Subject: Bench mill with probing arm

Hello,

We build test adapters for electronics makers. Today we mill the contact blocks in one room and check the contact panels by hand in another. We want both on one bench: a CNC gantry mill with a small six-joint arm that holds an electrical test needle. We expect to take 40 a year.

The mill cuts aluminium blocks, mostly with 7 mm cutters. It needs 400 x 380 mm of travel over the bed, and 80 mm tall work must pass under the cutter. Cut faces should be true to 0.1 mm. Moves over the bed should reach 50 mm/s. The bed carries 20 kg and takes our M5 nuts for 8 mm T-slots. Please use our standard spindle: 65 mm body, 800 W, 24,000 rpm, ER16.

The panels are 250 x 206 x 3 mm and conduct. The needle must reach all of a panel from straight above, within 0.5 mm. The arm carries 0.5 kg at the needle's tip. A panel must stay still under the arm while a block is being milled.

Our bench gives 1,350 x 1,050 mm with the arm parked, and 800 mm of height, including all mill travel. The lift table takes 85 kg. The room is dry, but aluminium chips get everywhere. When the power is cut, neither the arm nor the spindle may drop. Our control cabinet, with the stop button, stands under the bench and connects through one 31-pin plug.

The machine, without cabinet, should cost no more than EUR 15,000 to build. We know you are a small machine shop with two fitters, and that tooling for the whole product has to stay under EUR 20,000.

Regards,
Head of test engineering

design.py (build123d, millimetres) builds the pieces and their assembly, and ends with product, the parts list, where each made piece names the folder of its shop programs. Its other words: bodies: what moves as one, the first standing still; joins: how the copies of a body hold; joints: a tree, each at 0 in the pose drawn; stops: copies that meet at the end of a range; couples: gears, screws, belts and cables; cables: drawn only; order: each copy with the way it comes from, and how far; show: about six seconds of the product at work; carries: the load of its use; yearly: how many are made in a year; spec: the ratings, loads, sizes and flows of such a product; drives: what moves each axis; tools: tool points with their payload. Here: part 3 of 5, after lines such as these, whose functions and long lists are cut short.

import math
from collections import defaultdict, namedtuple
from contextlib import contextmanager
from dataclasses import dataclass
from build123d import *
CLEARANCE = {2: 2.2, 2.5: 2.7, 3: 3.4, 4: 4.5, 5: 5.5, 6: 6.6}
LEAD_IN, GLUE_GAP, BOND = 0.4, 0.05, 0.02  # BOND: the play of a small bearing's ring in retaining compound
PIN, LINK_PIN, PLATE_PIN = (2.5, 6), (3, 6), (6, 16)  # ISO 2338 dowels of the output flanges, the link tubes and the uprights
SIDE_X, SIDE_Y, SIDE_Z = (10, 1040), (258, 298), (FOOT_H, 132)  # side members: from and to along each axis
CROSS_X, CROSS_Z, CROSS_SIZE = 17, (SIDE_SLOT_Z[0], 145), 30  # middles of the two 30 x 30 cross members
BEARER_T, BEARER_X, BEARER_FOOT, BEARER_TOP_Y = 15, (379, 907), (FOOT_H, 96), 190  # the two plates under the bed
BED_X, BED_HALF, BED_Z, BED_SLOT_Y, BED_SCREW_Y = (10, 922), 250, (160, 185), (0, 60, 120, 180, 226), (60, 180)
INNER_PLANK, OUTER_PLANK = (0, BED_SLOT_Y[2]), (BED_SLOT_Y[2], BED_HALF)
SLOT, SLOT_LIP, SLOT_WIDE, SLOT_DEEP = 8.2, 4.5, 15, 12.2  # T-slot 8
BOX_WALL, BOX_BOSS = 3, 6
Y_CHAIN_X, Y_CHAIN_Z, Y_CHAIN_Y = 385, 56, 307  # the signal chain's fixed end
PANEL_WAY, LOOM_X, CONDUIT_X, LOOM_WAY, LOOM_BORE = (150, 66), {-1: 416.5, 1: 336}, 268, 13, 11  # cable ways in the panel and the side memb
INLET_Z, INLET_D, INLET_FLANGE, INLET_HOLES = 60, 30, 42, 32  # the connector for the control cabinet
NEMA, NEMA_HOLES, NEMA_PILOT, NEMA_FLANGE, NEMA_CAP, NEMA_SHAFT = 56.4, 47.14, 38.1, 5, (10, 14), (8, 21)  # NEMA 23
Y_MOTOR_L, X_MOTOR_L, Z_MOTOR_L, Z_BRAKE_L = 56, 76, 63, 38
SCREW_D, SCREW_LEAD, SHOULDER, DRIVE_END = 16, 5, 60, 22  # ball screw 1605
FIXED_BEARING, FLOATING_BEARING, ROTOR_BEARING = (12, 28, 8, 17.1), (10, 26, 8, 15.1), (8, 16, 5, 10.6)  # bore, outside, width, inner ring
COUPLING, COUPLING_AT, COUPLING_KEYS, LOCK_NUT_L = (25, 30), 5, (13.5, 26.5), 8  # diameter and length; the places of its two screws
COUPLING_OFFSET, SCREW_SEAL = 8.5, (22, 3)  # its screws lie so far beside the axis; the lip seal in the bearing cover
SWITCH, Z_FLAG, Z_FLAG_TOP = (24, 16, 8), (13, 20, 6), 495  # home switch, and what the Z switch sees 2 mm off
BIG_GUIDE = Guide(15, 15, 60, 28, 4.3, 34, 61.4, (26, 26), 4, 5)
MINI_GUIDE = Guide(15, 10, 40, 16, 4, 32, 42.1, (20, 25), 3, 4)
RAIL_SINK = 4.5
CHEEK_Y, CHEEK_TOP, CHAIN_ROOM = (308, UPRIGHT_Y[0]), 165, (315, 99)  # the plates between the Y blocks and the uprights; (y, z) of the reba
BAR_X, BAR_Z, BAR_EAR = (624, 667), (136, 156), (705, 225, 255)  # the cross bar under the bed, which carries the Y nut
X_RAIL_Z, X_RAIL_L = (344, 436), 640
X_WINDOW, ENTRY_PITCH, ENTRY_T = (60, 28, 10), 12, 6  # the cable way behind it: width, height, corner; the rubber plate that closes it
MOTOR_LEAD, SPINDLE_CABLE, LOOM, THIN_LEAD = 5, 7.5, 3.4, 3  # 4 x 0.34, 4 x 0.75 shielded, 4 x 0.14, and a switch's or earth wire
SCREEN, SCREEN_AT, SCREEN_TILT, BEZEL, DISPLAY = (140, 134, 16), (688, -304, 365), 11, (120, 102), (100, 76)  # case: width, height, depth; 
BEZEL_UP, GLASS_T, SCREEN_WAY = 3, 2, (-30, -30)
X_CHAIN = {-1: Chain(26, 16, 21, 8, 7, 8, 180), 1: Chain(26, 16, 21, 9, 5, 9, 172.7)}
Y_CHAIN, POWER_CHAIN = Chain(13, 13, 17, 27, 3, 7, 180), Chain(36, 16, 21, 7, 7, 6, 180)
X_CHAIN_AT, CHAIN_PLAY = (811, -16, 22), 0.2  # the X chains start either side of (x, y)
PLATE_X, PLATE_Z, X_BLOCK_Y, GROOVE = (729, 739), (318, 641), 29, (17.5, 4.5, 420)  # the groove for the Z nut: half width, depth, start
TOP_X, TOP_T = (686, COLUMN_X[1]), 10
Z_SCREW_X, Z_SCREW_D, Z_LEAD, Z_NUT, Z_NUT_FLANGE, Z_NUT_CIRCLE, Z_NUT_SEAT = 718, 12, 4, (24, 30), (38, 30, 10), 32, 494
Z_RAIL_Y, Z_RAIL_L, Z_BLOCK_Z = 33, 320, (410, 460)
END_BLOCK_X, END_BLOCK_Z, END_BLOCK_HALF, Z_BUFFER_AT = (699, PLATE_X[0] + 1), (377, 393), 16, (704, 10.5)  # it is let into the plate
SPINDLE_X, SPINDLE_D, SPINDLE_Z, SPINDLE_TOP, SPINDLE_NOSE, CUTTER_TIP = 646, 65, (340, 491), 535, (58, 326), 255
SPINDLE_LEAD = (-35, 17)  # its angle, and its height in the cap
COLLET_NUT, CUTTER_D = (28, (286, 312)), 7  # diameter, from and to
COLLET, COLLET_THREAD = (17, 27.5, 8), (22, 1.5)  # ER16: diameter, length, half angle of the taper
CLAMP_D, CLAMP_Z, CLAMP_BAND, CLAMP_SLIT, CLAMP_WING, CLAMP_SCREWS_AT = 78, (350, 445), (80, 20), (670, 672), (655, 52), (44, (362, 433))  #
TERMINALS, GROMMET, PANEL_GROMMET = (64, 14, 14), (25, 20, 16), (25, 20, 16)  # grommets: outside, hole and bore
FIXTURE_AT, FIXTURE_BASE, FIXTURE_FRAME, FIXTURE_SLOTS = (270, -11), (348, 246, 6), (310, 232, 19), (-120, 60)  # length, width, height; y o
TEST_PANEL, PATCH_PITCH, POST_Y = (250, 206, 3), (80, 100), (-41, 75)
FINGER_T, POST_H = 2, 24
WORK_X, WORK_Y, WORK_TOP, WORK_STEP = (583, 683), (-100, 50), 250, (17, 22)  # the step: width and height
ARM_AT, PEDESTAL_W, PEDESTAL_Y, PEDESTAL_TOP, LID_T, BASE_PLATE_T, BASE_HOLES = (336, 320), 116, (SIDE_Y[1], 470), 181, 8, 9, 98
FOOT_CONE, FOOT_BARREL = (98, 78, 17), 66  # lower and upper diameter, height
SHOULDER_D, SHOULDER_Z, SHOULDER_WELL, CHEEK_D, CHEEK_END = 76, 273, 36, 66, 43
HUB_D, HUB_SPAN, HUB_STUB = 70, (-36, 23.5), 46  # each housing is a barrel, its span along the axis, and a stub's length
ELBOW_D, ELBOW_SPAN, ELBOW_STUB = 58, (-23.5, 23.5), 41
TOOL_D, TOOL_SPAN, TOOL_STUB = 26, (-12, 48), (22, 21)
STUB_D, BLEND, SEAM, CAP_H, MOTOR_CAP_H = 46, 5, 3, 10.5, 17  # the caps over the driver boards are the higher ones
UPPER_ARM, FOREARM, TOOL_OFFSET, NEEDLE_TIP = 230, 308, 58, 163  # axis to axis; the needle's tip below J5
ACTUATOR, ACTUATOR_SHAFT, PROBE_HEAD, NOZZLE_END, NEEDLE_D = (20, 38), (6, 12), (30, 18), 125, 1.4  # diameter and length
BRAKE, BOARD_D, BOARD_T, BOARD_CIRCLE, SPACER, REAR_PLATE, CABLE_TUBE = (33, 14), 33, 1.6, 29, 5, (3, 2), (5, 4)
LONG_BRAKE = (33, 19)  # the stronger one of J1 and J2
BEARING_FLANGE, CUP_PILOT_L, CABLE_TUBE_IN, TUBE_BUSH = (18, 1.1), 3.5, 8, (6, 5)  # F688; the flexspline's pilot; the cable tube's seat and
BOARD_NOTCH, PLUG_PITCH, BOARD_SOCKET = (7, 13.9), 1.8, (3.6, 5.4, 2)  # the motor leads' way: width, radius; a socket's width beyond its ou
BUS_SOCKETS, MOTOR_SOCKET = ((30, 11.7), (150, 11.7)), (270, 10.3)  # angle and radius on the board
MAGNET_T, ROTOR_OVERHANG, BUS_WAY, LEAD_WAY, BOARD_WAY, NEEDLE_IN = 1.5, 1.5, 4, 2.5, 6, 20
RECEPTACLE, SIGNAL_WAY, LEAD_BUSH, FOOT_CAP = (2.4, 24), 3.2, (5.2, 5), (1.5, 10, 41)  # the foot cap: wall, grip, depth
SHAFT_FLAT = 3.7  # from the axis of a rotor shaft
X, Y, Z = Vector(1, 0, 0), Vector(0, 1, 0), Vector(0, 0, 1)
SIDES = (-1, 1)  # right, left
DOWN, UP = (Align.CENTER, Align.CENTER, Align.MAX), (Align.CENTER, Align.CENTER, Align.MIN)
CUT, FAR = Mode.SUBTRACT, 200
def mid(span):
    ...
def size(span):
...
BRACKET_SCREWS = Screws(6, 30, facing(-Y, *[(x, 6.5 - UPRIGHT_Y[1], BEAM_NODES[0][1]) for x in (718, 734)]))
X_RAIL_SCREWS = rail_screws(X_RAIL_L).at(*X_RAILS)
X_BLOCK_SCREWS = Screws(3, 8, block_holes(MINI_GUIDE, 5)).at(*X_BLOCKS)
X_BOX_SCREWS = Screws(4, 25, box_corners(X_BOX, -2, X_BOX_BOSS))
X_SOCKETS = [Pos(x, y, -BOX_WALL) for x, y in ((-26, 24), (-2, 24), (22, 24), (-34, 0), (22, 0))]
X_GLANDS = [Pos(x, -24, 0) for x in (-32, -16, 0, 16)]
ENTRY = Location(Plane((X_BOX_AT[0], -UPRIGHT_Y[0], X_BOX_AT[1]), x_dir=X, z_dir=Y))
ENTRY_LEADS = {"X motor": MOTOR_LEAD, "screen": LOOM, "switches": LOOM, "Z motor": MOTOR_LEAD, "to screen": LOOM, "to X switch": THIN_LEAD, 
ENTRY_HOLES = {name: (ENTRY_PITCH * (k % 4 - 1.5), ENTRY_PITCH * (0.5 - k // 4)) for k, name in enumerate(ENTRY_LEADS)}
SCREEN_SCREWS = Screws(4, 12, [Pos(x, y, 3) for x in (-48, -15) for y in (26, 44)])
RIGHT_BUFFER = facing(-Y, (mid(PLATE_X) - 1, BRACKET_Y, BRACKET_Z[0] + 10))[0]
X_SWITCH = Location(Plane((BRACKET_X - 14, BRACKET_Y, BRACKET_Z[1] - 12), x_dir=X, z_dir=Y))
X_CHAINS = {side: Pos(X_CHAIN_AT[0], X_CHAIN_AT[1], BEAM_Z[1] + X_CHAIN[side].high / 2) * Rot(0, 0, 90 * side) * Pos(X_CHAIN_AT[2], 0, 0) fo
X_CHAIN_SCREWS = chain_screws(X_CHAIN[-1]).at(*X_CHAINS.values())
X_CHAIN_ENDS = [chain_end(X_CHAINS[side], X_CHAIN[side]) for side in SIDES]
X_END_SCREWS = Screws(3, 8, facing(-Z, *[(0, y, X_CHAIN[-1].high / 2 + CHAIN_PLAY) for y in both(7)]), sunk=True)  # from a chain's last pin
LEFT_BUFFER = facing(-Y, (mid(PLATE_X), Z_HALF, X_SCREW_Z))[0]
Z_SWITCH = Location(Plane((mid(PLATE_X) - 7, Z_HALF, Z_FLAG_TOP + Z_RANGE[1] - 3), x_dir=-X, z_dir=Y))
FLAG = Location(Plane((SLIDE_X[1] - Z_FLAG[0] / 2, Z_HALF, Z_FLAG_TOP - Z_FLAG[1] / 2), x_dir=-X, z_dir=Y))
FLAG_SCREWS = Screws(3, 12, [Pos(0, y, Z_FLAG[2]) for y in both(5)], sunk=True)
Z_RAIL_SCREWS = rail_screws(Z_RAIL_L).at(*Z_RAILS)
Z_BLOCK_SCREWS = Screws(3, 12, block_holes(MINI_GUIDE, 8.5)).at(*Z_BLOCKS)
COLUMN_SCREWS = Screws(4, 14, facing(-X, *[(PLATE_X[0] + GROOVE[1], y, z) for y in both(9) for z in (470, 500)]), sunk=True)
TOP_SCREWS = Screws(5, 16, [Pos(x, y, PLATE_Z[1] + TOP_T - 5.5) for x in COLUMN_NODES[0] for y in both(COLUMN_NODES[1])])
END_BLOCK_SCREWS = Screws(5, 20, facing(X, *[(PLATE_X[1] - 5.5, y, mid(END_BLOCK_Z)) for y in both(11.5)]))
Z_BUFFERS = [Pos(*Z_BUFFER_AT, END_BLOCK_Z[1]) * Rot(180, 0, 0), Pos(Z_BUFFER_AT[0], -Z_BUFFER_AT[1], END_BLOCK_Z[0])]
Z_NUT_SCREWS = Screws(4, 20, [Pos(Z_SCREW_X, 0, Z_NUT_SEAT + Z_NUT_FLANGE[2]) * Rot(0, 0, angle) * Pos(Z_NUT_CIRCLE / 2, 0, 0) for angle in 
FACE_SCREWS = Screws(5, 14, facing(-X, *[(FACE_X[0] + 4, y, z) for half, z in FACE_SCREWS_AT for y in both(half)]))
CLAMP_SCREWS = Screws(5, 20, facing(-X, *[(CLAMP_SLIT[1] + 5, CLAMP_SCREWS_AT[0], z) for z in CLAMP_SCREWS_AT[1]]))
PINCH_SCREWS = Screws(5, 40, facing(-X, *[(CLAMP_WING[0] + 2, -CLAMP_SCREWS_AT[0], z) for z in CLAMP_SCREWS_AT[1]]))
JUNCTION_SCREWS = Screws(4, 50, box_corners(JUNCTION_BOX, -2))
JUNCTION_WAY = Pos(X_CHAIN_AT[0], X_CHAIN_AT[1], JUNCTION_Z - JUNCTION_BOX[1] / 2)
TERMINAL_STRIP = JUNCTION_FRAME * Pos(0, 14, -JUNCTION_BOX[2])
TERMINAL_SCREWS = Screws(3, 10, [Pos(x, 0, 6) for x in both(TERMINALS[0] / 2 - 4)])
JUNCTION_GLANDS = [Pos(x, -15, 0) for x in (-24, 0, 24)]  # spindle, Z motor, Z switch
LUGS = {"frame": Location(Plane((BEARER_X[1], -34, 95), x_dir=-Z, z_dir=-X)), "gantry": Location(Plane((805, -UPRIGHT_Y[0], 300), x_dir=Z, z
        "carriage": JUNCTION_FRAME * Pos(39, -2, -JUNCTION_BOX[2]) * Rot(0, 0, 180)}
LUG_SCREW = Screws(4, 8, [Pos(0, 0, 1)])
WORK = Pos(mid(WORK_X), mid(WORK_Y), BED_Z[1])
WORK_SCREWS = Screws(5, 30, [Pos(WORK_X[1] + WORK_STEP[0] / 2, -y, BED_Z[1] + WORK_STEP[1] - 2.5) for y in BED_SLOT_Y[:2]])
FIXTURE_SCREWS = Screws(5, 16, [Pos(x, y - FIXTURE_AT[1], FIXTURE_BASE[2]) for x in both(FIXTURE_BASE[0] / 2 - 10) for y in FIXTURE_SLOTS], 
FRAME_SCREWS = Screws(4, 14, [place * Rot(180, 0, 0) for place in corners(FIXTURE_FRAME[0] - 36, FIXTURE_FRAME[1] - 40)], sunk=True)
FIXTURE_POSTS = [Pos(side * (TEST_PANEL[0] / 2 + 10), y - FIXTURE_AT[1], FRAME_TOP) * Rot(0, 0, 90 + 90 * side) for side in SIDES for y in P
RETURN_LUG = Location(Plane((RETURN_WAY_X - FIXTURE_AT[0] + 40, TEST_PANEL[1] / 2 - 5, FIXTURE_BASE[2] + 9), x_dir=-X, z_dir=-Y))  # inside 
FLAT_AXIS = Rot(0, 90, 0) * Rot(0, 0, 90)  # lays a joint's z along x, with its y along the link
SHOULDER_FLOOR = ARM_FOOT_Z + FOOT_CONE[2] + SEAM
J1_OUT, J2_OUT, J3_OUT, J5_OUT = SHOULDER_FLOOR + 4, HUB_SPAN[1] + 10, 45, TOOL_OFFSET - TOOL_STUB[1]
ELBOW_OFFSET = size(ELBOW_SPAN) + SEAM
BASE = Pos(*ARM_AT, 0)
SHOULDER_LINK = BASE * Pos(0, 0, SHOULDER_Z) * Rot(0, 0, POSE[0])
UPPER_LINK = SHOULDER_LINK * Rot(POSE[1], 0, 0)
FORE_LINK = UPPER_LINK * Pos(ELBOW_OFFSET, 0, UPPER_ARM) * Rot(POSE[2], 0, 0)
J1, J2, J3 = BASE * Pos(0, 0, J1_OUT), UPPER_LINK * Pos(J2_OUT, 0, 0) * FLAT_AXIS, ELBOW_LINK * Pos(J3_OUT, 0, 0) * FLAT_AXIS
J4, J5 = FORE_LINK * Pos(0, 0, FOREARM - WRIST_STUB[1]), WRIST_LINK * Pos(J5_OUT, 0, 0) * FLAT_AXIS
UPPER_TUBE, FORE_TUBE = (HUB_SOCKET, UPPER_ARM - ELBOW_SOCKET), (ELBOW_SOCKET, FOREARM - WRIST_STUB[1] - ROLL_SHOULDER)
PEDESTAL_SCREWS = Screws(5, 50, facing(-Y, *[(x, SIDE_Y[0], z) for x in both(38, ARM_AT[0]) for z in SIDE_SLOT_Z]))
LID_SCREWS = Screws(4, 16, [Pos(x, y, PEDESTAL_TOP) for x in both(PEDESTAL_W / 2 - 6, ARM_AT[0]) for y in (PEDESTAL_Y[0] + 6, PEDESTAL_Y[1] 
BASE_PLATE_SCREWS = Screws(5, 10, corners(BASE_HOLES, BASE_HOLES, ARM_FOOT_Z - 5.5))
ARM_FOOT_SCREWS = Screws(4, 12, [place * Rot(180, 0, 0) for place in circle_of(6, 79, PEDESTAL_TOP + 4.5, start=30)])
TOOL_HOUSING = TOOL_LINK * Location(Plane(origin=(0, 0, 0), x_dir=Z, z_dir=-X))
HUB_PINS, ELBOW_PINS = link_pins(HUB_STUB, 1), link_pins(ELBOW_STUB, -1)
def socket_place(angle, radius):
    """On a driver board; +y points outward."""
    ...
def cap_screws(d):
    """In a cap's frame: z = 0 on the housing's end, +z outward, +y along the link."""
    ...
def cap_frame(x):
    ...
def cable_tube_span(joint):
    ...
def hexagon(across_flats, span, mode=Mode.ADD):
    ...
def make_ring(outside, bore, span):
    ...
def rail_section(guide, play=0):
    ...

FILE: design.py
def make_rail(guide, length):
    with BuildPart() as rail:
        slab(rail_section(guide), "x", both(length / 2))
        if guide == MINI_GUIDE:
            drill(rail_screws(length).places, 3.5, guide.h)
            drill([place * Pos(0, 0, RAIL_SINK) for place in rail_screws(length).places], 6, RAIL_SINK)
        else:
            drill([Pos(x, 0, 9) for x in row(length, guide.pitch)], 5, 9)
    return rail.part


def make_guide_block(guide):
    with BuildPart() as carriage:
        block(both(0.32 * guide.long), both(guide.wide / 2), (guide.gap, guide.top))
        block(both(guide.long / 2), both(guide.wide / 2 - 0.5), (guide.gap, guide.top - 0.6))  # end caps with their wipers
        slab(rail_section(guide, 0.15), "x", both(guide.long), CUT)
        drill(block_holes(guide), guide.m, guide.deep)
    return carriage.part


def stepper_section(corner):
    half, cut = NEMA / 2, corner
    quarter = [(half, half - cut), (half - cut, half)] if corner < 5 else [(half, half - cut - 4), (half - cut, half - cut), (half - cut - 4, half)]
    return outline([(c * u - s * v, s * u + c * v) for c, s in ((1, 0), (0, 1), (-1, 0), (0, -1)) for u, v in quarter])


def stepper_gland(length):
    return facing(X, (NEMA / 2, 0, NEMA_CAP[1] / 2 - length))[0]


def make_stepper_caps(length, shaft=NEMA_SHAFT[0]):
    with BuildPart() as caps:
        slab(stepper_section(4), "z", (-NEMA_FLANGE, 0))
        disc(NEMA_PILOT, (0, 1.6))
        disc(shaft + 0.2, (1 - NEMA_FLANGE, 1.6), CUT)
        drill(corners(NEMA_HOLES, NEMA_HOLES), 5.1, NEMA_FLANGE)
        slab(stepper_section(8.2), "z", (-NEMA_CAP[0], -NEMA_FLANGE))
        slab(stepper_section(8.2), "z", (-length, NEMA_CAP[1] - length))
        drill([place * Rot(180, 0, 0) for place in corners(32, 32, -length) + [Pos(0, 0, -length)]], 6.5, 1.5)
        with Locations(stepper_gland(length)):
            hexagon(10, (0, 5))
            turned((0, 5), (10, 5), (10, 11), (7.5, 14), (0, 14))
    return caps.part


def make_stepper_stator(length):
    with BuildPart() as stator:
        slab(stepper_section(8.2), "z", (NEMA_CAP[1] - length, -NEMA_CAP[0]))
    return stator.part


def make_motor_brake():
    """Sits closed on the Z motor's rear end."""
    with BuildPart() as brake:
        slab(stepper_section(8.2), "z", (-Z_MOTOR_L - Z_BRAKE_L, -Z_MOTOR_L))
    return brake.part


def make_stepper_shaft():
    d, length = NEMA_SHAFT
    with BuildPart() as shaft:
        turned((0, 1.2 - NEMA_FLANGE), (d, 1.2 - NEMA_FLANGE), (d, length - 0.5), (d - 1, length), (0, length))
        block(both(d), (d / 2 - 0.5, d), (length - 15, length), CUT)
    return shaft.part


def ball_track(d, lead, start, end):
    """The outline of a ball screw's thread."""  # its turns are drawn as rings
    turns = [start + lead * k for k in range(1, int((end - start) / lead) - 1)]
    return [point for z in turns for point in ((d, z), (d - 0.44 * lead, z + 0.32 * lead), (d, z + 0.64 * lead))]


def make_ball_screw(length):
    end, journal, far = SHOULDER + length, FIXED_BEARING[0], FLOATING_BEARING[0]
    step, clip = COUPLING_AT + COUPLING[1] + 0.5, end + FLOATING_BEARING[2]
    with BuildPart() as screw:
        turned((0, DRIVE_END), (9, DRIVE_END), (10, DRIVE_END + 0.5), (10, step), (journal, step), (journal, SHOULDER), (SCREW_D, SHOULDER),
               *ball_track(SCREW_D, SCREW_LEAD, SHOULDER, end), (SCREW_D, end - 0.5), (SCREW_D - 1, end), (far, end), (far, clip), (9.6, clip), (9.6, clip + 1.1), (far, clip + 1.1), (far, clip + 2.5), (far - 1, clip + 3), (0, clip + 3))
    return screw.part


def make_ball_nut(screw_d, body, flange, circle, hole):
    with BuildPart() as nut:
        disc(flange[0], (-flange[2], 0))
        block(both(FAR), both(flange[1] / 2), both(FAR), Mode.INTERSECT)
        turned((0, 0), (body[0], 0), (body[0], body[1] - 0.8), (body[0] - 1.6, body[1]), (0, body[1]))
        disc(screw_d + 0.4, both(FAR), CUT)
        drill([Rot(0, 0, angle) * Pos(circle / 2, 0, 0) for angle in (0, 45, 135, 180, 225, 315)], hole, flange[2])
    return nut.part


Z_THREAD = PLATE_Z[1] + TOP_T - END_BLOCK_Z[1]


def make_z_screw():
    journal, end = ROTOR_BEARING[0], Z_THREAD + ROTOR_BEARING[2] + 1
    with BuildPart() as screw:
        turned((0, 1.2 - NEMA_FLANGE), (Z_SCREW_D, 1.2 - NEMA_FLANGE), *ball_track(Z_SCREW_D, Z_LEAD, TOP_T, Z_THREAD),
               (Z_SCREW_D, Z_THREAD - 1), (Z_SCREW_D - 2, Z_THREAD), (journal, Z_THREAD), (journal, end - 0.5), (journal - 1, end), (0, end))
    return screw.part


def make_coupling():
    d, length = COUPLING
    with BuildPart() as coupling:
        turned((8, 0), (d, 0), (d, 12), (d - 6, 12), (d - 6, length - 12), (d, length - 12), (d, length), (10, length), (10, DRIVE_END - COUPLING_AT - 0.5), (8, DRIVE_END - COUPLING_AT - 0.5))
        drill(facing(Y, *[(COUPLING_OFFSET, d / 2, z - COUPLING_AT) for z in COUPLING_KEYS]), 5, d / 2 - 5)  # the clamp screws' heads
    return coupling.part


def make_lock_nut():
    with BuildPart() as nut:
        hexagon(19, (-LOCK_NUT_L, -2))
        disc(FIXED_BEARING[3] - 0.6, (-2, 0))
        disc(FIXED_BEARING[0], (-LOCK_NUT_L, 0), CUT)
    return nut.part


def make_circlip():
    with BuildPart() as clip:
        disc(13, (0, 1))
        block(both(4.2), (-8.1, -4), (0, 1), radius=1)
        disc(9.6, (0, 1), CUT)
        block(both(1.2), (-FAR, 0), (0, 1), CUT)
    return clip.part


def make_inner_ring(bearing):
    return make_ring(bearing[3], bearing[0], (0, bearing[2]))


def make_outer_ring(bearing):
    return make_ring(bearing[1], bearing[3] + 0.4, (0, bearing[2]))


def make_flanged_ring():
    _, d, wide, inner = ROTOR_BEARING
    flange, thick = BEARING_FLANGE
    with BuildPart() as ring:
        turned((inner + 0.4, 0), (d, 0), (d, wide - thick), (flange, wide - thick), (flange, wide), (inner + 0.4, wide))
    return ring.part


def make_screw_seal():
    d, wide = SCREW_SEAL
    with BuildPart() as seal:
        turned((d + 0.1, 0), (d + 0.1, wide), (d - 2, wide), (d - 2, 1), (SCREW_D + 1.5, 1), (SCREW_D + 1, wide), (SCREW_D, wide), (SCREW_D + 0.6, 0))
    return seal.part


def make_pin(pin):
    d, length = pin
    with BuildPart() as dowel:
        turned((0, 0), (0.8 * d, 0), (d, 0.1 * d), (d, length - 0.1 * d), (0.8 * d, length), (0, length))
    return dowel.part


def board_plug_room(poles, sense, mode=Mode.ADD):
    """The plug in its socket; its wires leave toward +y (1) or -y (-1)."""
    margin, deep, high = BOARD_SOCKET
    block(both((PLUG_PITCH * (poles - 1) + margin) / 2 - 0.8), on(sense, (0.8 - deep / 2, deep / 2)), (0.4, high), mode)


def make_board_socket(poles, sense):
    margin, deep, high = BOARD_SOCKET
    with BuildPart() as socket:
        block(both((PLUG_PITCH * (poles - 1) + margin) / 2), both(deep / 2), (0, high - 0.2))
        board_plug_room(poles, sense, CUT)
    return socket.part


def make_board_plug(poles, sense):
    with BuildPart() as plug:
        board_plug_room(poles, sense)
    return plug.part


def make_entry_plate():
    """Keeps chips out of the gantry's connector box, and grips each lead."""
    w, h, corner = X_WINDOW
    with BuildPart() as plate:
        block(both(w / 2 + 0.2), both(h / 2 + 0.2), (-ENTRY_T, 0), radius=corner + 0.2)
        block(both(w / 2 + 3), both(h / 2 + 3), (0, 2), radius=corner + 3)
        for name, d in ENTRY_LEADS.items():
            drill([Pos(*ENTRY_HOLES[name], 2)], d, ENTRY_T + 2)
    return plate.part


def make_switch():
    with BuildPart() as switch:
        block(both(SWITCH[0] / 2), both(SWITCH[1] / 2), (0, SWITCH[2]), radius=1)
        SWITCH_SCREWS.clear(counterbore=4)
    return switch.part


def make_socket():
    with BuildPart() as socket:
        turned((0, -6.5), (12, -6.5), (12, -2), (15, -2), (15, 0), (12, 0), (12, 9.5), (9.6, 9.5), (9.6, 1), (0, 1))
    return socket.part


def make_plug():
    with BuildPart() as plug:
        turned((0, 0), (9.3, 0), (9.3, 8), (12, 8), (12, 3.5), (15, 3.5), (15, 12), (13, 12), (13, 23), (9, 26), (9, 34), (0, 34))
        block(both(6.5), both(2.5), (28, 33))
    return plug.part


def make_terminal_strip():
    length, wide, high = TERMINALS
    with BuildPart() as strip:
        block(both(length / 2), both(wide / 2), (0, 6))
        with GridLocations(5, 0, 10, 1):
            Box(4.4, wide, high, align=UP)
            drill([Pos(0, y, high) for y in both(3.5)], 3, 3)
        TERMINAL_SCREWS.clear()
    return strip.part


def make_grommet(sizes, wall):
    outside, hole, bore = sizes
    with BuildPart() as grommet:
        turned((bore, -1.2), (outside, -1.2), (outside, 0), (hole, 0), (hole, wall), (outside, wall), (outside, wall + 1.2), (bore, wall + 1.2))
    return grommet.part


def make_loom_bush():
    barrel, length = LOOM_WAY + 0.4, size(SIDE_Y)
    with BuildPart() as bush:
        turned((LOOM_BORE, 1.5), (LOOM_WAY + 4, 1.5), (LOOM_WAY + 4, 0), (barrel, 0), (barrel, 1 - length), (LOOM_WAY - 1, -length), (LOOM_BORE, -length))
    return bush.part


def make_earth_lug():
    with BuildPart() as lug:
        disc(8, (0, 1))
        block((0, 7), both(2), (0, 1))
        block((6, 13), both(2), (0, 4), radius=1.5, axis="x")
        disc(4.3, (0, 1), CUT)
    return lug.part


def make_foot_cap():
    """Is stretched over the foot's barrel, and keeps chips from J1's board."""
    wall, grip, deep = FOOT_CAP
    bore = FOOT_BARREL - 1.5
    with BuildPart() as cap:
        turned((0, -deep), (bore, -deep, 2), (bore, grip), (bore + 2 * wall, grip), (bore + 2 * wall, -deep - wall, 3), (0, -deep - wall))
        drill([Pos(0, 10, -deep)], MOTOR_LEAD + 0.2, wall)
    return cap.part


def make_base_connector():
    with BuildPart() as connector:
        block(both(INLET_FLANGE / 2), both(INLET_FLANGE / 2), (0, 3), radius=5)
        turned((0, -12), (INLET_D, -12), (INLET_D, 3), (INLET_D + 3, 3), (INLET_D + 3, 19), (INLET_D - 2, 19), (INLET_D - 2, 6), (0, 6))
        block(both(1.5), (INLET_D / 2 - 2.5, INLET_D / 2), (6, 19))  # key
        INLET_SCREWS.at(INLET.inverse()).clear()
    return connector.part


def make_gland(m, stem=4):
    with BuildPart() as gland:
        hexagon(m + 3, (0, 3.5))
        turned((m - 3, -stem), (m, -stem), (m, 3.5), (m + 1, 3.5), (m + 1, 6), (m + 3, 6), (m + 3, 11), (m, 14), (m - 3, 14))
        disc(m - 3, (0, 3.5), CUT)
    return gland.part


def drag_chain(chain, open_links):
    """Cheeks, outer plates and cross bars along its pins."""
    pins, (wide, high, pitch, *_) = chain_pins(chain), chain
    links = [Location(((a[0] + b[0]) / 2, (a[1] + b[1]) / 2, 0), math.degrees(math.atan2(b[1] - a[1], b[0] - a[0]))) for a, b in zip(pins, pins[1:])]
    with BuildSketch() as cheek, Locations(*links):
        SlotCenterToCenter(pitch, high)
    with BuildSketch() as plates, Locations(*[link * Pos(-pitch / 2, 0) for link in links]):
        Circle(high / 2 - 0.5)
        with Locations((pitch / 4, 0)):
            Rectangle(pitch / 2 - 1, high - 1)
    with BuildSketch() as bars:
        with Locations(*[link * Pos(0, 1.25 - high / 2) for link in links], *[link * Pos(0, high / 2 - 1.25) for link in links[open_links:]]):
            Rectangle(pitch / 2 + 0.5, 2.5)
    for side in SIDES:
        slab(cheek.sketch, "y", on(side, (wide / 2 - 2.5, wide / 2 - 0.8)))
        slab(plates.sketch, "y", on(side, (wide / 2 - 0.8, wide / 2)))
    slab(bars.sketch, "y", both(wide / 2 - 2.5))


def make_chain(chain):
    with BuildPart() as links:
        drag_chain(chain, open_links=1)
        chain_screws(chain).clear()
    return links.part


def make_y_chain():
    """Lies along the side member and rolls behind the upright."""
    wide, high = Y_CHAIN[:2]
    with BuildPart() as chain:
        drag_chain(Y_CHAIN, open_links=0)
        block(both(5), (2 - wide / 2, Y_CHAIN_Y - SIDE_Y[1]), both(4.5))
        drill(facing(-Y, (0, -wide / 2, 0)), CLEARANCE[4], 2 * wide)
        block(both(LOOM_WAY / 2, LOOM_X[-1] - Y_CHAIN_X), (wide / 2 - 3, wide / 2), both(high / 2 - 2.5), CUT)
    return chain.part


def chain_end_bracket(chain, reach, top):
    """A plate with a comb for the leads' ties, and two ears for the chain's last pin."""  # the ears' studs are left out
    half, under = chain.wide / 2 + CHAIN_PLAY, chain.high / 2 + CHAIN_PLAY
    block((-8, reach), both(half + 1.5), (under, top))
    for side in SIDES:
        block(both(7), on(side, (half, half + 1.5)), (-4, top), radius=3, axis="y")
    with GridLocations(0, 6, 1, 4):
        block((-8, -5.5), both(1.5), (under, top), CUT)


def make_x_chain_end():
    with BuildPart() as bracket:
        chain_end_bracket(X_CHAIN[-1], 10, JUNCTION_WAY.position.Z - X_CHAIN_ENDS[0].position.Z)
        X_END_SCREWS.clear()
    return bracket.part


def make_power_chain_end():
    with BuildPart() as bracket:
        chain_end_bracket(POWER_CHAIN, 30, BAR_Z[0] - POWER_END.position.Z)
        drill([POWER_END.inverse() * place for place in POWER_END_SCREWS.places], 4, size(BAR_Z) + 1)
    return bracket.part


def make_y_chain_end():
    """Is screwed to the cheek between its two blocks; an ear reaches down to the chain's last pin."""  # the ear's stud is left out
    ear, under, face = -Y_CHAIN.wide / 2 - CHAIN_PLAY, Y_CHAIN.high / 2 + CHAIN_PLAY, Y_CHAIN_Y - CHEEK_Y[0]
    with BuildPart() as bracket:
        slab(outline([(ear, -4), (ear, under), (face + 8, under), (face + 8, 22), (face, 22), (face, under + 2), (ear - 1.2, under + 2), (ear - 1.2, -4)]), "x", both(10, 3))
        drill(Y_END_SCREWS.places, 3, 20)
    return bracket.part


def make_screen_module():
    with BuildPart() as module:
        block(both(BEZEL[0] / 2), both(BEZEL[1] / 2), (-GLASS_T, 0), radius=3)
        block(both(BEZEL[0] / 2 - 5), both(BEZEL[1] / 2 - 5), (-7.5, -GLASS_T), radius=5)
        block(both(DISPLAY[0] / 2), both(DISPLAY[1] / 2), (-0.8, 0), CUT)
    return module.part


def make_display():
    with BuildPart() as display:
        block(both(DISPLAY[0] / 2), both(DISPLAY[1] / 2), (-0.8, 0))
    return display.part


def make_spindle_body():
    (low, high), (nose_d, nose) = SPINDLE_Z, SPINDLE_NOSE
    with BuildPart() as body, about(Pos(0, 0, low)):
        turned((0, high), (SPINDLE_D, high), (SPINDLE_D, CLAMP_Z[0]), (nose_d, CLAMP_Z[0] - 2), (nose_d, nose + 2), (nose_d - 4, nose), (24.4, nose), (24.4, low), (0, low))
    return body.part


def make_spindle_cap():
    d, high = SPINDLE_D, SPINDLE_TOP - SPINDLE_Z[1]
    with BuildPart() as cap:
        turned((0, 0), (d, 0), (d, 10), (d - 2, 11), (d - 2, 13), (d, 14), (d, 22), (d - 1.5, 23), (d - 1.5, high - 4), (d - 9, high), (14, high), (14, high - 3), (0, high - 3))
        drill(circle_of(4, d - 12, high, start=5), 9, 7)
        drill([Rot(0, 0, angle) * facing(X, (d / 2, 0, 14))[0] for angle in (185, 275)], 10, 4)
        disc(d - 18, (0, 24), CUT)
        drill([Rot(0, 0, SPINDLE_LEAD[0]) * facing(X, (d / 2, 0, SPINDLE_LEAD[1]))[0]], SPINDLE_CABLE + 0.5, 12)
    return cap.part


def collet_taper(z):
    """The diameter of the collet's cone at a height."""
    return COLLET[0] - 2 * (z - COLLET_NUT[1][0] - 4) * math.tan(math.radians(COLLET[2]))


def make_spindle_shaft():
    (low, high), top = COLLET_NUT[1], COLLET_NUT[1][0] + COLLET[1]
    with BuildPart() as shaft, about(Pos(0, 0, SPINDLE_Z[0])):
        turned((0, SPINDLE_Z[0] - 0.2), (24, SPINDLE_Z[0] - 0.2), (24, high + 1), (COLLET_THREAD[0], high + 1), (COLLET_THREAD[0], low + 7), (collet_taper(low + 7), low + 7),
               (collet_taper(top), top), (collet_taper(top), high + 3), (0, high + 3))
    return shaft.part


def make_collet_nut():
    d, (low, high) = COLLET_NUT
    with BuildPart() as nut, about(Pos(0, 0, SPINDLE_Z[0])):
        turned((COLLET[0] - 2, low), (d - 7, low), (d - 2, low + 3), (d - 2, high - 9), (d, high - 8), (d, high - 1), (d - 2, high), (COLLET_THREAD[0], high), (COLLET_THREAD[0], low + 2), (COLLET[0], low + 2))
        for side in SIDES:
            block(both(d), on(side, (d / 2 - 1.5, d)), (high - 8, high), CUT)
    return nut.part


def make_collet():
    d, length, _ = COLLET
    low = COLLET_NUT[1][0]
    with BuildPart() as collet, about(Pos(0, 0, SPINDLE_Z[0])):
        turned((CUTTER_D, low), (d - 2, low), (d, low + 2), (d, low + 4), (collet_taper(low + length), low + length), (CUTTER_D, low + length))
        with Locations(*circle_of(6, d, low)):
            Box(d - CUTTER_D + 1, 0.3, length - 4, align=UP, mode=CUT)
    return collet.part


def make_cutter():
    flutes = COLLET_NUT[1][0] - CUTTER_TIP - 7
    with BuildSketch() as section:
        Circle(CUTTER_D / 2)
        with PolarLocations(CUTTER_D / 2, 3):
            Circle(0.28 * CUTTER_D, mode=CUT)
    with BuildPart() as cutter:
        add(Solid.extrude_linear_with_rotation(section.face(), (0, 0, 0), (0, 0, flutes), 200))
        disc(CUTTER_D, (flutes, COLLET_NUT[1][1] - 4 - CUTTER_TIP))
    return cutter.part


def make_circular_spline(joint):
    with BuildPart() as ring:
        disc(joint.ring[0] - 0.02, (-joint.seat, -joint.ring_at))
        disc(joint.ring[3] + 0.1, (-joint.seat, -joint.ring_at), CUT)
        joint.case_screws.clear()
    return ring.part


def make_flexspline(joint):
    d, boss, top, way = joint.ring[3] - 0.3, joint.cup[1], -joint.boss_at, joint.cup[3]
    with BuildPart() as cup:
        turned((way, top), (boss, top), (boss, top - 2), (d, top - 2, 1.5), (d, -joint.seat + 0.3), (d - 1.2, -joint.seat + 0.3), (d - 1.2, top - 2.6, 0.9), (boss, top - 2.6), (boss, top - 4), (way, top - 4))
        joint.cup_screws.clear()
    return cup.part


def make_wave_generator(joint):
    d, bore, top, end = joint.ring[3] - 1.9, ROTOR_BEARING[0] + GLUE_GAP, -joint.ring_at, 0.5 - joint.seat
    with BuildPart() as plug:
        turned((bore, top), (d - 7, top), (d - 7, top - 1), (d - 3, top - 1), (d - 3, top), (d, top), (d, end), (10, end), (10, -joint.seat), (bore, -joint.seat))
        block((SHAFT_FLAT + GLUE_GAP / 2, bore / 2), both(2), (top, -joint.seat))
    return plug.part


def roller_track(joint, play):
    """The row of crossed rollers, drawn as a ridge: from the top of the bearing down."""
    pitch, top, high = mid(joint.bearing) - 0.3, -joint.bearing_at, joint.bearing[2]
    return [(pitch + play, top), (pitch + play, top - high / 4), (pitch + high / 2 + play, top - high / 2), (pitch + play, top - 3 * high / 4), (pitch + play, top - high)]


def make_roller_ring(joint, inner):
    d = joint.bearing[0 if inner else 1]
    with BuildPart() as ring:
        turned(*roller_track(joint, -0.2 if inner else 0.2), (d, -joint.boss_at), (d, -joint.bearing_at))
    return ring.part


def make_o_ring(joint):
    with BuildPart() as ring:
        Torus((joint.flange[0] - 1) / 2, 0.5)
    return ring.part


def make_stator(joint):
    outside, bore, stack = joint.motor[:3]
    return make_ring(outside, bore, (-joint.stack_at - stack, -joint.stack_at))


def make_windings(joint):
    outside, bore, stack, tall = joint.motor[:4]
    with BuildPart() as windings:
        for start, way in ((-joint.stack_at, 1), (-joint.stack_at - stack, -1)):
            end = start + way * tall
            turned((bore + 2, start), (outside - 3.2, start), (outside - 3.2, end, 0.25 * tall), (bore + 2, end, 0.25 * tall))
    return windings.part


def make_rotor(joint):
    return make_ring(*joint.motor[4:], (-joint.stack_at - joint.motor[2] - ROTOR_OVERHANG, ROTOR_OVERHANG - joint.stack_at))


def make_brake_body(brake=BRAKE):
    d, high = brake
    with BuildPart() as body:
        turned((12.4, 0), (d, 0), (d, -high), (12.4, -high), (12.4, -3.7), (17.6, -3.7), (17.6, -1.8), (12.4, -1.8))
        drill(circle_of(3, BOARD_CIRCLE, start=30), CLEARANCE[2], high)
        block(both(1.5), (9.2, d), (-high, 0), CUT)  # the motor's leads pass here
    return body.part


def make_brake_disc(brake=BRAKE):
    bore, end = ROTOR_BEARING[0] + GLUE_GAP, -brake[1] - 0.5
    with BuildPart() as hub:
        turned((bore, -0.5), (12, -0.5), (12, -2), (17, -2), (17, -3.5), (12, -3.5), (12, end), (bore, end))
        block((SHAFT_FLAT + GLUE_GAP / 2, bore / 2), both(2), (-0.5, end))
    return hub.part


def make_actuator_case():
    with BuildPart() as case:
        disc(ACTUATOR[0], (-ACTUATOR[1], 0))
        disc(ACTUATOR_SHAFT[0] + 0.1, (-8.1, 0), CUT)
    return case.part


def make_actuator_output():
    d, length = ACTUATOR_SHAFT
    with BuildPart() as output:
        disc(d, (-8, length))
        block((d / 2 - 0.5, d), both(d), (4, length), CUT)
    return output.part


def make_needle():
    with BuildPart() as needle:
        turned((0, -NEEDLE_IN), (NEEDLE_D, -NEEDLE_IN), (NEEDLE_D, NEEDLE_TIP - NOZZLE_END - 3), (0, NEEDLE_TIP - NOZZLE_END))
    return needle.part


def make_needle_receptacle():
    d, length = RECEPTACLE
    with BuildPart() as receptacle:
        turned((0, -length), (d, -length), (d, 0), (d + 1, 0), (d + 1, 1), (NEEDLE_D, 1), (NEEDLE_D, -NEEDLE_IN), (0, -NEEDLE_IN))
    return receptacle.part


# ======== The copies, in the order in which they go together

PLACES, BODIES, JOINS, ORDER = defaultdict(list), defaultdict(list), [], []
OPEN = [ORDER]  # the lists of steps that are being filled


def rounded(vector):
    return [round(value, 4) + 0.0 for value in vector]


def axis_of(frame):
    return (frame * Pos(0, 0, 1)).position - frame.position


def unit(parts, way=None, travel=60):
    """One step: each part is (piece, body, place). Gives the names of the copies."""
    copies = []
    for name, body, place in parts:
        PLACES[name].append(place)
        copies.append(f"{name}-{len(PLACES[name])}")
        BODIES[body].append(copies[-1])
    OPEN[-1].append({"put": copies, **({"from": rounded(way), "travel": travel} if way else {})})
    return copies


def put(name, body, place, way=None, travel=60, **joins):
    """One step with one copy, and how it is joined: glue=other copy, press=other copy."""
    copy, = unit([(name, body, place)], way, travel)
    JOINS.extend([copy, other, kind] for kind, other in joins.items())
    return copy


def put_all(name, body, places, travel=40, sense=1):
    """Copies that come in along their own z; those that come the same way share a step."""
    ways = defaultdict(list)
    for place in places:
        ways[tuple(rounded(axis_of(place) * sense))].append((name, body, place))
    return [copy for way, parts in ways.items() for copy in unit(parts, Vector(way), travel)]


def fasten(body, *patterns, spare=8):
    # every screw but the work's and the earth lugs' is set with medium thread locker, which isn't listed as a join
    for screws in patterns:
        put_all(f"{'Countersunk screw' if screws.sunk else 'Screw'} M{screws.m:g}x{screws.length:g}", body, screws.places, screws.length + spare)


@contextmanager
def group(name, way=None, travel=100):
    """What is put within is built on the bench, and goes in as one."""
    OPEN.append([])
    yield
    ORDER.append({"group": name, "steps": OPEN.pop()})
    OPEN[-1].append({"put": ["@" + name], **({"from": rounded(way), "travel": travel} if way else {})})


def bearing(name, outer_body, inner_body, place, way, travel=60, housing=None, shaft=None):
    """Its rings are bonded to the housing and the shaft that are named; otherwise they are clamped, or free to slide."""
    outer, inner = unit([(name + " outer ring", outer_body, place), (name + " inner ring", inner_body, place)], way, travel)
    JOINS.extend([ring, other, "glue"] for ring, other in ((outer, housing), (inner, shaft)) if other)
    return inner


def guide_unit(name, block_name, fixed, moving, rail, blocks, way):
    unit([(name, fixed, rail)] + [(block_name, moving, place) for place in blocks], way)


def guides(axis, fixed, moving, rails, screws, blocks, end, length):
    """Two rails are screwed down, and their blocks run on from the end."""
    put_all(axis + " rail", fixed, rails)
    fasten(fixed, screws)
    unit([(axis + " block", moving, place) for place in blocks], end, length)


def floating_end(axis, frame, length, screw, fixed):
    """Pressed on by its inner ring while the screw's bare drive end stands on the anvil; the outer ring slides into its seat later."""
    way, end = axis_of(frame), frame * Pos(0, 0, SHOULDER + length)
    JOINS.append([bearing("Floating bearing", fixed, axis + " screw", end, way), screw, "press"])  # on the k5 journal that the screw comes with, drawn at its nominal size
    put("Circlip", axis + " screw", end * Pos(0, 0, FLOATING_BEARING[2]), way, snap=screw)


def screw_set(axis, frame, nut, length, fixed, moving):
    """The ball screw with its nut housing, floating bearing, bearing cover, fixed bearings and lock nut."""
    way, turning = axis_of(frame), axis + " screw"
    screw, _ = unit([(axis + " ball screw", turning, frame), (axis + " ball nut", moving, nut)])
    put("Nut housing", moving, nut, way, length)
    fasten(moving, NUT_SCREWS.at(nut))
    floating_end(axis, frame, length, screw, fixed)
    with group(axis + " cover", -way, 60):
        cover = put("Bearing cover", fixed, frame * Pos(0, 0, SHOULDER))
        put("Screw seal", fixed, frame * Pos(0, 0, SHOULDER + 1), way, 15, press=cover)
    for k in (1, 2):
        bearing("Fixed bearing", fixed, turning, frame * Pos(0, 0, SHOULDER - k * FIXED_BEARING[2]), -way)
    put("Lock nut", turning, frame * Pos(0, 0, SHOULDER - 2 * FIXED_BEARING[2]), -way)
    return screw


def screw_motor(axis, frame, screw, fixed):
    way, turning = axis_of(frame), axis + " screw"
    fasten(fixed, COVER_SCREWS.at(frame))
    coupling = put("Coupling", turning, frame * Pos(0, 0, COUPLING_AT), -way, clamp=screw)
    *_, shaft = unit([(f"{axis} motor {part}", body, frame) for part, body in (("caps", fixed), ("stator", fixed), ("shaft", turning))], -way)
    JOINS.append([coupling, shaft, "clamp"])
    fasten(fixed, MOTOR_SCREWS.at(frame))


def home_switch(body, place, name="Home switch"):
    put(name, body, place, axis_of(place), 20)
    fasten(body, SWITCH_SCREWS.at(place))


def end_stops(name, body, places, travel=40):
    for place in places:
        unit([(name + " bolt", body, place), (name, body, place)], -axis_of(place), travel)


def dowels(pin, body, places, host, sunk=0.5):
    """Presses dowels into `host` until so much of their length is under each place."""
    for place in places:
        put(f"Dowel {pin[0]:g}x{pin[1]:g}", body, place * Pos(0, 0, -sunk * pin[1]), axis_of(place), 2 * pin[1], press=host)


def earth(body):
    put("Earth lug", body, LUGS[body], axis_of(LUGS[body]), 15)
    fasten(body, LUG_SCREW.at(LUGS[body]))


def rubber(name, body, *places):
    """Rings and grommets are stretched or squeezed into their grooves."""
    unit([(name, body, place) for place in places])
    OPEN[-1][-1]["in_place"] = "opened"


def sockets(body, frame, places):
    for place in places:
        put("Socket", body, frame * place, -axis_of(frame), 60)
        put("Socket nut", body, frame * place * Pos(0, 0, BOX_WALL), axis_of(frame), 20)


def plugs(body, frame, places, name="Plug"):
    put_all(name, body, [frame * place * Pos(0, 0, BOX_WALL - 1.4) for place in places])

def arm_joint(name, joint, housing, frame, out, fixed, moving):
    """Builds a joint into its housing: the motor from behind, the gear and output bearing from the front."""
    kind, way, rotor_body, flip = joint.name + " ", axis_of(frame), name + " rotor", Rot(180, 0, 0)
    front = bearing("Front bearing", fixed, rotor_body, frame * Pos(0, 0, -joint.floor), way, housing=housing)
    shaft = put(kind + "rotor shaft", rotor_body, frame, -way, 80, glue=front)
    put("Tube bush", rotor_body, frame * Pos(0, 0, -joint.shaft_end), -way, 15, press=shaft)
    stator, _, rotor = unit([(kind + "stator", fixed, frame), (kind + "windings", fixed, frame), (kind + "rotor", rotor_body, frame)], -way)
    JOINS.extend([[stator, housing, "glue"], [rotor, shaft, "glue"]])
    bearing("Rotor bearing", fixed, rotor_body, frame * Pos(0, 0, 1 - joint.brake_at), -way, shaft=shaft)
    put(kind + "rear plate", fixed, frame, -way)
    if joint.plate_screws:
        fasten(fixed, joint.plate_screws.at(frame), spare=25)
    brake = "Long brake" if joint.brake == LONG_BRAKE else "Brake"
    _, hub = unit([(brake + " body", fixed, frame * Pos(0, 0, -joint.brake_at)), (brake + " disc", rotor_body, frame * Pos(0, 0, -joint.brake_at))], -way)
    put("Rotor magnet", rotor_body, frame * Pos(0, 0, -joint.shaft_end), -way, glue=shaft)
    generator = put(kind + "wave generator", rotor_body, frame, way, glue=shaft)
    JOINS.append([hub, shaft, "glue"])
    put(kind + "circular spline", fixed, frame, way)
    with group(name + " output", way, 90):
        flange = put(kind + "output flange", moving, out)
        dowels(PIN, moving, [out * place for place in joint.pins], flange)
        rubber(kind + "O-ring", moving, out * Pos(0, 0, 1.35 - joint.bearing_at))
        put(kind + "retainer", fixed, frame, way, 30)
        unit([(kind + "roller outer ring", fixed, frame), (kind + "roller inner ring", moving, out)], -way, 30)
        put(kind + "gear case", fixed, frame, -way, 30)
        cup = put(kind + "flexspline", moving, out, -way, 30)
        fasten(moving, joint.cup_screws.at(out), spare=15)
        tube = put(kind + "cable tube", moving, out, -way, 30, glue=flange)
    fasten(fixed, joint.case_screws.at(frame))
    put("Output magnet", moving, out * Pos(0, 0, cable_tube_span(joint)[0]), -way, glue=tube)
    put_all("Board spacer", fixed, [frame * place * Pos(0, 0, -BOARD_T - SPACER) for place in joint.board_screws.places])
    with group(name + " board", -way, 40):
        board = frame * Pos(0, 0, -joint.board_at) * flip
        copy = put("Driver board", fixed, board)
        for word, place in [("Bus", place) for place in BUS_SOCKETS] + [("Motor", MOTOR_SOCKET)]:
            socket, _ = unit([(f"{word} {part}", fixed, board * socket_place(*place)) for part in ("socket", "plug")], -way, 10)
            JOINS.append([socket, copy, "solder"])
    fasten(fixed, joint.board_screws.at(frame))
    ARM_DRIVES[name] = dict(joint=joint, frame=frame, fixed=fixed, moving=moving, motor=[stator, rotor], gear=[generator, cup])


def close_cap(name, d, body, frame):
    put(name, body, frame, axis_of(frame), 30)
    fasten(body, cap_screws(d).at(frame))


def link_tube(name, body, link, span, stub, housing, pins, far_end, far_collar="Tube collar"):
    """Bonds and pins a tube into a housing's stub, with a seam ring and a collar at each end."""
    way, end = axis_of(link), link * Pos(0, 0, far_end) * Rot(180, 0, 0)
    with group(name.lower(), way, 40):
        tube = put(name, body, link * Pos(0, 0, span[0]), glue=housing)
        for collar, place, sense in (("Tube collar", link * Pos(0, 0, stub), -1), (far_collar, end, 1)):
            put(collar, body, place * Pos(0, 0, SEAM), way * sense, 40, glue=tube)
            put("Tube seam ring", body, place, way * sense, 40)
    dowels(LINK_PIN, body, [link * place for place in pins], housing, sunk=1)
    return tube


ARM_DRIVES = {}

# the base
for side, word in zip(SIDES, ("Right", "Left")):
    with group(word + " side", Y if side > 0 else None, 60):
        member = put(word + " side member", "frame", ORIGIN["side member"][side])
        for place in LOOM_WAYS[side]:
            put("Loom bush", "frame", place, axis_of(place), press=member)
        guide_unit(word + " Y rail", word + " Y block", "frame", "gantry", Y_RAILS[side], Y_BLOCKS[side], Y * side)
        fasten("frame", Y_RAIL_SCREWS[side])
        put_all("Foot", "frame", FEET[side], sense=-1)
        put("Corner post", "frame", ORIGIN["post"][side], -X)
        fasten("frame", POST_SCREWS[side])
    if side < 0:
        put("Front bearer", "frame", ORIGIN["bearer"][BEARER_X[0]], Y)
        put("Lower cross member", "frame", ORIGIN["cross member"][CROSS_Z[0]], Y)
    fasten("frame", BEARER_SCREWS[BEARER_X[0], side], LOWER_CROSS_SCREWS[side], spare=20)
end_stops("Buffer", "frame", Y_BUFFERS[BEARER_X[0]])
home_switch("frame", Y_SWITCH)
put("Mount foot", "frame", ORIGIN["mount foot"], Z)
fasten("frame", MOUNT_FOOT_SCREWS)
put("Front panel", "frame", ORIGIN["panel"], Z, 140)
rubber("Panel grommet", "frame", *PANEL_WAYS)
with group("Y drive", Z, 120):
    Y_SCREW = screw_set("Y", Y_DRIVE, Y_NUT, Y_THREAD, "frame", "gantry")
    put("Y motor mount", "frame", Y_DRIVE, -X, 80)
    screw_motor("Y", Y_DRIVE, Y_SCREW, "frame")
put("Upper cross member", "frame", ORIGIN["cross member"][CROSS_Z[1]], Z)
fasten("frame", *UPPER_CROSS_SCREWS.values(), PANEL_SCREWS, Y_MOUNT_SCREWS.at(Y_DRIVE))
put("Rear bearer", "frame", ORIGIN["bearer"][BEARER_X[1]], X, 160)
fasten("frame", *[BEARER_SCREWS[BEARER_X[1], side] for side in SIDES], spare=20)
end_stops("Buffer", "frame", Y_BUFFERS[BEARER_X[1]])
put("Base connector", "frame", INLET, X)
fasten("frame", INLET_SCREWS)
earth("frame")
for k, frame in enumerate(FRONT_BOXES):
    with group(f"front box {k + 1}", -X):
        put("Front connector box", "frame", frame)
        sockets("frame", frame, FRONT_SOCKETS)
    fasten("frame", FRONT_BOX_SCREWS.at(frame))
    plugs("frame", frame, FRONT_SOCKETS[:4 - k])
plugs("frame", FRONT_BOXES[1], FRONT_SOCKETS[3:], "Blue plug")
put("Chain shelf", "frame", SHELF_FRAME, -Y)
fasten("frame", SHELF_SCREWS)
put("Y drag chain", "frame", Y_CHAIN_FRAME, -Y)
fasten("frame", Y_CHAIN_SCREWS)
with group("chain tray", -Z, 140):
    put("Chain tray", "frame", TRAY_FRAME)
    put("Power drag chain", "frame", POWER_FRAME, Z)
    fasten("frame", chain_screws(POWER_CHAIN).at(POWER_FRAME))
fasten("frame", TRAY_SCREWS)

# the gantry's foot, the pedestal and the bed
put_all("Block shim", "gantry", [place * Pos(0, 0, BIG_GUIDE.top) for place in Y_BLOCKS[1]])
for side, word in zip(SIDES, ("Right", "Left")):
    with group(word + " cheek", Y * side, 60):
        cheek = put(word + " carriage cheek", "gantry", ORIGIN["cheek"][side])
        dowels(PLATE_PIN, "gantry", CHEEK_PINS[side], cheek)
        if side < 0:
            put("Y chain end", "gantry", Y_CHAIN_END, Y, 30)
            fasten("gantry", Y_END_SCREWS.at(Y_CHAIN_END))
    fasten("gantry", Y_BLOCK_SCREWS[side])
with group("cross bar", Z):
    put("Cross bar", "gantry", ORIGIN["bar"])
    put("Power chain end", "gantry", POWER_END, -Z, 30)
    fasten("gantry", POWER_END_SCREWS)
fasten("gantry", *BAR_SCREWS.values(), Y_HOUSING_SCREWS)
put("Pedestal", "frame", ORIGIN["pedestal"], Y)
fasten("frame", PEDESTAL_SCREWS)
put("Pedestal lid", "frame", ORIGIN["lid"], Z)
fasten("frame", LID_SCREWS)
for side, word in zip(SIDES, ("Right", "Left")):
    put("Inner bed plank", "frame", plank_origin(on(side, INNER_PLANK)), Z)
    put(word + " bed plank", "frame", plank_origin(on(side, OUTER_PLANK)), Z)
fasten("frame", BED_FRONT_SCREWS, BED_SCREWS, spare=20)
for place in FIXTURE_SCREWS.at(FIXTURE).places[::-1]:
    put("Slot nut", "frame", place * Pos(0, 0, -FIXTURE_BASE[2] - SLOT_LIP), -X, round(place.position.X) + 20)
unit([("Slot nut", "frame", Pos(place.position.X, place.position.Y, BED_Z[1] - SLOT_LIP)) for place in WORK_SCREWS.places], X, BED_X[1] - WORK_X[1] + 20)

# the gantry
put("Left upright", "gantry", ORIGIN["upright"][1], Y)
fasten("gantry", UPRIGHT_SCREWS[1])
with group("beam", -Y):
    put("Beam", "gantry", ORIGIN["beam"])
    guides("X", "gantry", "carriage", X_RAILS, X_RAIL_SCREWS, X_BLOCKS, -Y, X_RAIL_L / 2 + 60)
fasten("gantry", BEAM_SCREWS[1])
with group("X drive", -Y, 700):
    X_SCREW = screw_set("X", X_DRIVE, X_NUT, X_THREAD, "gantry", "carriage")
    with group("right upright", -Y, 100):
        put("Right upright", "gantry", ORIGIN["upright"][-1])
        put("X motor mount", "gantry", X_DRIVE, -Y)
        fasten("gantry", X_MOUNT_SCREWS.at(X_DRIVE))
        earth("gantry")
    screw_motor("X", X_DRIVE, X_SCREW, "gantry")
fasten("gantry", UPRIGHT_SCREWS[-1], SHORT_UPRIGHT_SCREWS, BEAM_SCREWS[-1])
with group("connector box", -Y):
    put("Connector box", "gantry", X_BOX_FRAME)
    sockets("gantry", X_BOX_FRAME, X_SOCKETS)
    put_all("Gland M8", "gantry", [X_BOX_FRAME * place for place in X_GLANDS])
fasten("gantry", X_BOX_SCREWS.at(X_BOX_FRAME))
plugs("gantry", X_BOX_FRAME, X_SOCKETS)
put("Cable entry plate", "gantry", ENTRY, Y, 20, press="Right upright-1")
for side, word in zip(SIDES, ("Right", "Left")):
    put(word + " X drag chain", "gantry", X_CHAINS[side], X)
fasten("gantry", X_CHAIN_SCREWS)
OPEN[-1][-1]["path"] = [[0, 0, 30], [60, 0, 0]]  # between the two runs
del OPEN[-1][-1]["from"], OPEN[-1][-1]["travel"]
with group("screen", -X, 120):
    put("Screen bracket", "gantry", ORIGIN["bracket"])
    end_stops("Buffer", "gantry", [RIGHT_BUFFER], 30)
    home_switch("gantry", X_SWITCH)
    SCREEN_CASE = put("Screen case", "gantry", SCREEN_FRAME, axis_of(SCREEN_FRAME))
    fasten("gantry", SCREEN_SCREWS.at(SCREEN_FRAME))
    GLASS = SCREEN_FRAME * Pos(0, BEZEL_UP, SCREEN[2])
    JOINS.append([unit([("Screen module", "gantry", GLASS), ("Display", "gantry", GLASS)], axis_of(GLASS))[0], SCREEN_CASE, "glue"])
fasten("gantry", BRACKET_SCREWS)

# the carriage and the Z unit
with group("carriage", -X, 120):
    put("Carriage plate", "carriage", CARRIAGE * ORIGIN["plate"])
    put("Z column", "carriage", CARRIAGE * ORIGIN["column"], X)
    END_BLOCK = put("Z end block", "carriage", CARRIAGE * ORIGIN["end block"], -X)
    fasten("carriage", COLUMN_SCREWS.at(CARRIAGE), END_BLOCK_SCREWS.at(CARRIAGE))
    Z_BEARING = bearing("Rotor bearing", "carriage", "Z screw", CARRIAGE * Pos(Z_SCREW_X, 0, END_BLOCK_Z[1] - ROTOR_BEARING[2]), Z, 15, housing=END_BLOCK)
    end_stops("Buffer", "carriage", [CARRIAGE * LEFT_BUFFER], 30)
    home_switch("carriage", CARRIAGE * Z_SWITCH, "Z home switch")
fasten("carriage", X_BLOCK_SCREWS, X_HOUSING_SCREWS)
end_stops("Small buffer", "carriage", [CARRIAGE * place for place in Z_BUFFERS], 15)
guides("Z", "carriage", "slide", [CARRIAGE * rail for rail in Z_RAILS], Z_RAIL_SCREWS.at(CARRIAGE), [CARRIAGE * place for place in Z_BLOCKS], Z, Z_RAIL_L - 40)
put("Z slide", "slide", CARRIAGE * ORIGIN["slide"], -X)
fasten("slide", Z_BLOCK_SCREWS.at(CARRIAGE))
put("Z flag", "slide", CARRIAGE * FLAG, Y, 20)
fasten("slide", FLAG_SCREWS.at(CARRIAGE * FLAG))
put("Top plate", "carriage", CARRIAGE * ORIGIN["top"], Z)
fasten("carriage", TOP_SCREWS.at(CARRIAGE))
unit([("Z motor caps", "carriage", Z_DRIVE), ("Z motor stator", "carriage", Z_DRIVE), ("Z motor brake", "carriage", Z_DRIVE), ("Z ball screw", "Z screw", Z_DRIVE),
      ("Z ball nut", "slide", CARRIAGE * Pos(Z_SCREW_X, 0, Z_NUT_SEAT) * Rot(180, 0, 90))], Z, 290)
JOINS.append([Z_BEARING, "Z ball screw-1", "press"])  # on the k5 journal that the screw comes with, drawn at its nominal size
fasten("carriage", MOTOR_SCREWS.at(Z_DRIVE))
fasten("slide", Z_NUT_SCREWS.at(CARRIAGE))
put("Spindle plate", "slide", CARRIAGE * ORIGIN["face"], -X)
fasten("slide", FACE_SCREWS.at(CARRIAGE))
CLAMP = put("Spindle clamp", "slide", CARRIAGE * ORIGIN["clamp"], -X)
fasten("slide", CLAMP_SCREWS.at(CARRIAGE))
SPINDLE = CARRIAGE * Pos(SPINDLE_X, 0, SPINDLE_Z[0])
unit([("Spindle body", "slide", SPINDLE), ("Spindle cap", "slide", SPINDLE * Pos(0, 0, size(SPINDLE_Z))), ("Spindle shaft", "spindle", SPINDLE)], Z, 180)
JOINS.append([CLAMP, "Spindle body-1", "clamp"])
fasten("slide", PINCH_SCREWS.at(CARRIAGE))
COLLET_COPY = put("Collet", "spindle", SPINDLE, -Z, 20)
put("Collet nut", "spindle", SPINDLE, -Z, 30)
put("Cutter", "spindle", CARRIAGE * Pos(SPINDLE_X, 0, CUTTER_TIP), -Z, 60, clamp=COLLET_COPY)
put("Terminal strip", "carriage", TERMINAL_STRIP, X)
fasten("carriage", TERMINAL_SCREWS.at(TERMINAL_STRIP))
earth("carriage")
with group("junction box"):
    put("Junction box", "carriage", JUNCTION_FRAME)
    rubber("Grommet", "carriage", JUNCTION_WAY)
    put_all("Gland M16", "carriage", [JUNCTION_FRAME * JUNCTION_GLANDS[0]])
    put("Gland nut", "carriage", JUNCTION_FRAME * JUNCTION_GLANDS[0] * Pos(0, 0, -BOX_WALL) * Rot(180, 0, 0), -X, 60)
    put_all("X chain end", "carriage", X_CHAIN_ENDS, sense=-1)
    fasten("carriage", X_END_SCREWS.at(*X_CHAIN_ENDS))
OPEN[-1][-1]["path"] = [[0, 0, 13], [60, 0, 0]]  # it is lowered over the chains' ends
fasten("carriage", JUNCTION_SCREWS.at(JUNCTION_FRAME))
put_all("Gland M8", "carriage", [JUNCTION_FRAME * place for place in JUNCTION_GLANDS[1:]])

# the work and the fixture
put("Workpiece", "frame", WORK, -Y, 200)
fasten("frame", WORK_SCREWS)
with group("fixture", Z):
    put("Fixture base", "frame", FIXTURE)
    put("Fixture frame", "frame", FIXTURE * Pos(0, 0, FIXTURE_BASE[2]), Z)
    fasten("frame", FRAME_SCREWS.at(FIXTURE))
    put("Return lug", "frame", FIXTURE * RETURN_LUG, -Y, 15)
    fasten("frame", LUG_SCREW.at(FIXTURE * RETURN_LUG))
fasten("frame", FIXTURE_SCREWS.at(FIXTURE))
put("Test panel", "frame", FIXTURE * Pos(0, 0, FRAME_TOP - TEST_PANEL[2]), Z)
for name, z in (("Fixture post", POST_H), ("Clamp finger", 0), ("Post nut", FINGER_T)):
    put_all(name, "frame", [FIXTURE * place * Pos(0, 0, z) for place in FIXTURE_POSTS])

# the arm, from the foot outward
with group("arm foot", Z):
    arm_joint("J1", LARGE, put("Arm foot", "frame", J1), J1, SHOULDER_LINK * Pos(0, 0, J1_OUT - SHOULDER_Z), "frame", "shoulder")
    put("Base plate", "frame", BASE * Pos(0, 0, PEDESTAL_TOP), -Z)
    fasten("frame", ARM_FOOT_SCREWS.at(BASE))
    put("Foot cap", "frame", J1 * Pos(0, 0, -LARGE.plate_seat), -Z, 40, press="Arm foot-1")
fasten("frame", BASE_PLATE_SCREWS.at(BASE))
put("Base seam ring", "frame", BASE * Pos(0, 0, SHOULDER_FLOOR - SEAM), Z, glue="Arm foot-1")
put("Shoulder", "shoulder", SHOULDER_LINK, Z)
fasten("shoulder", LARGE.output_screws.at(SHOULDER_LINK * Pos(0, 0, J1_OUT - SHOULDER_Z)), spare=30)
LEVEL = axis_of(J2)
J2_FLANGE, J3_FLANGE = SHOULDER_LINK * Pos(J2_OUT, 0, 0) * FLAT_AXIS, FORE_LINK * Pos(J3_OUT - ELBOW_OFFSET, 0, 0) * FLAT_AXIS
J4_FLANGE, J5_FLANGE = J4 * Rot(0, 0, 90), TOOL_HOUSING * Pos(0, 0, TOOL_STUB[1]) * Rot(180, 0, 90)
with group("hub", -LEVEL, 120):
    HUB = put("Upper arm hub", "upper arm", UPPER_LINK)
    arm_joint("J2", LARGE, HUB, J2, J2_FLANGE, "upper arm", "shoulder")
    put("Hub seam ring", "upper arm", UPPER_LINK * cap_frame(HUB_SPAN[1]), LEVEL, glue=HUB)
    close_cap("Hub cap", HUB_D, "upper arm", UPPER_LINK * cap_frame(HUB_SPAN[0]))
fasten("shoulder", LARGE.output_screws.at(J2_FLANGE))
close_cap("Shoulder cap", CHEEK_D, "shoulder", SHOULDER_LINK * cap_frame(CHEEK_END))
UPPER = link_tube("Upper arm tube", "upper arm", UPPER_LINK, UPPER_TUBE, HUB_STUB, HUB, HUB_PINS, UPPER_ARM - ELBOW_STUB)
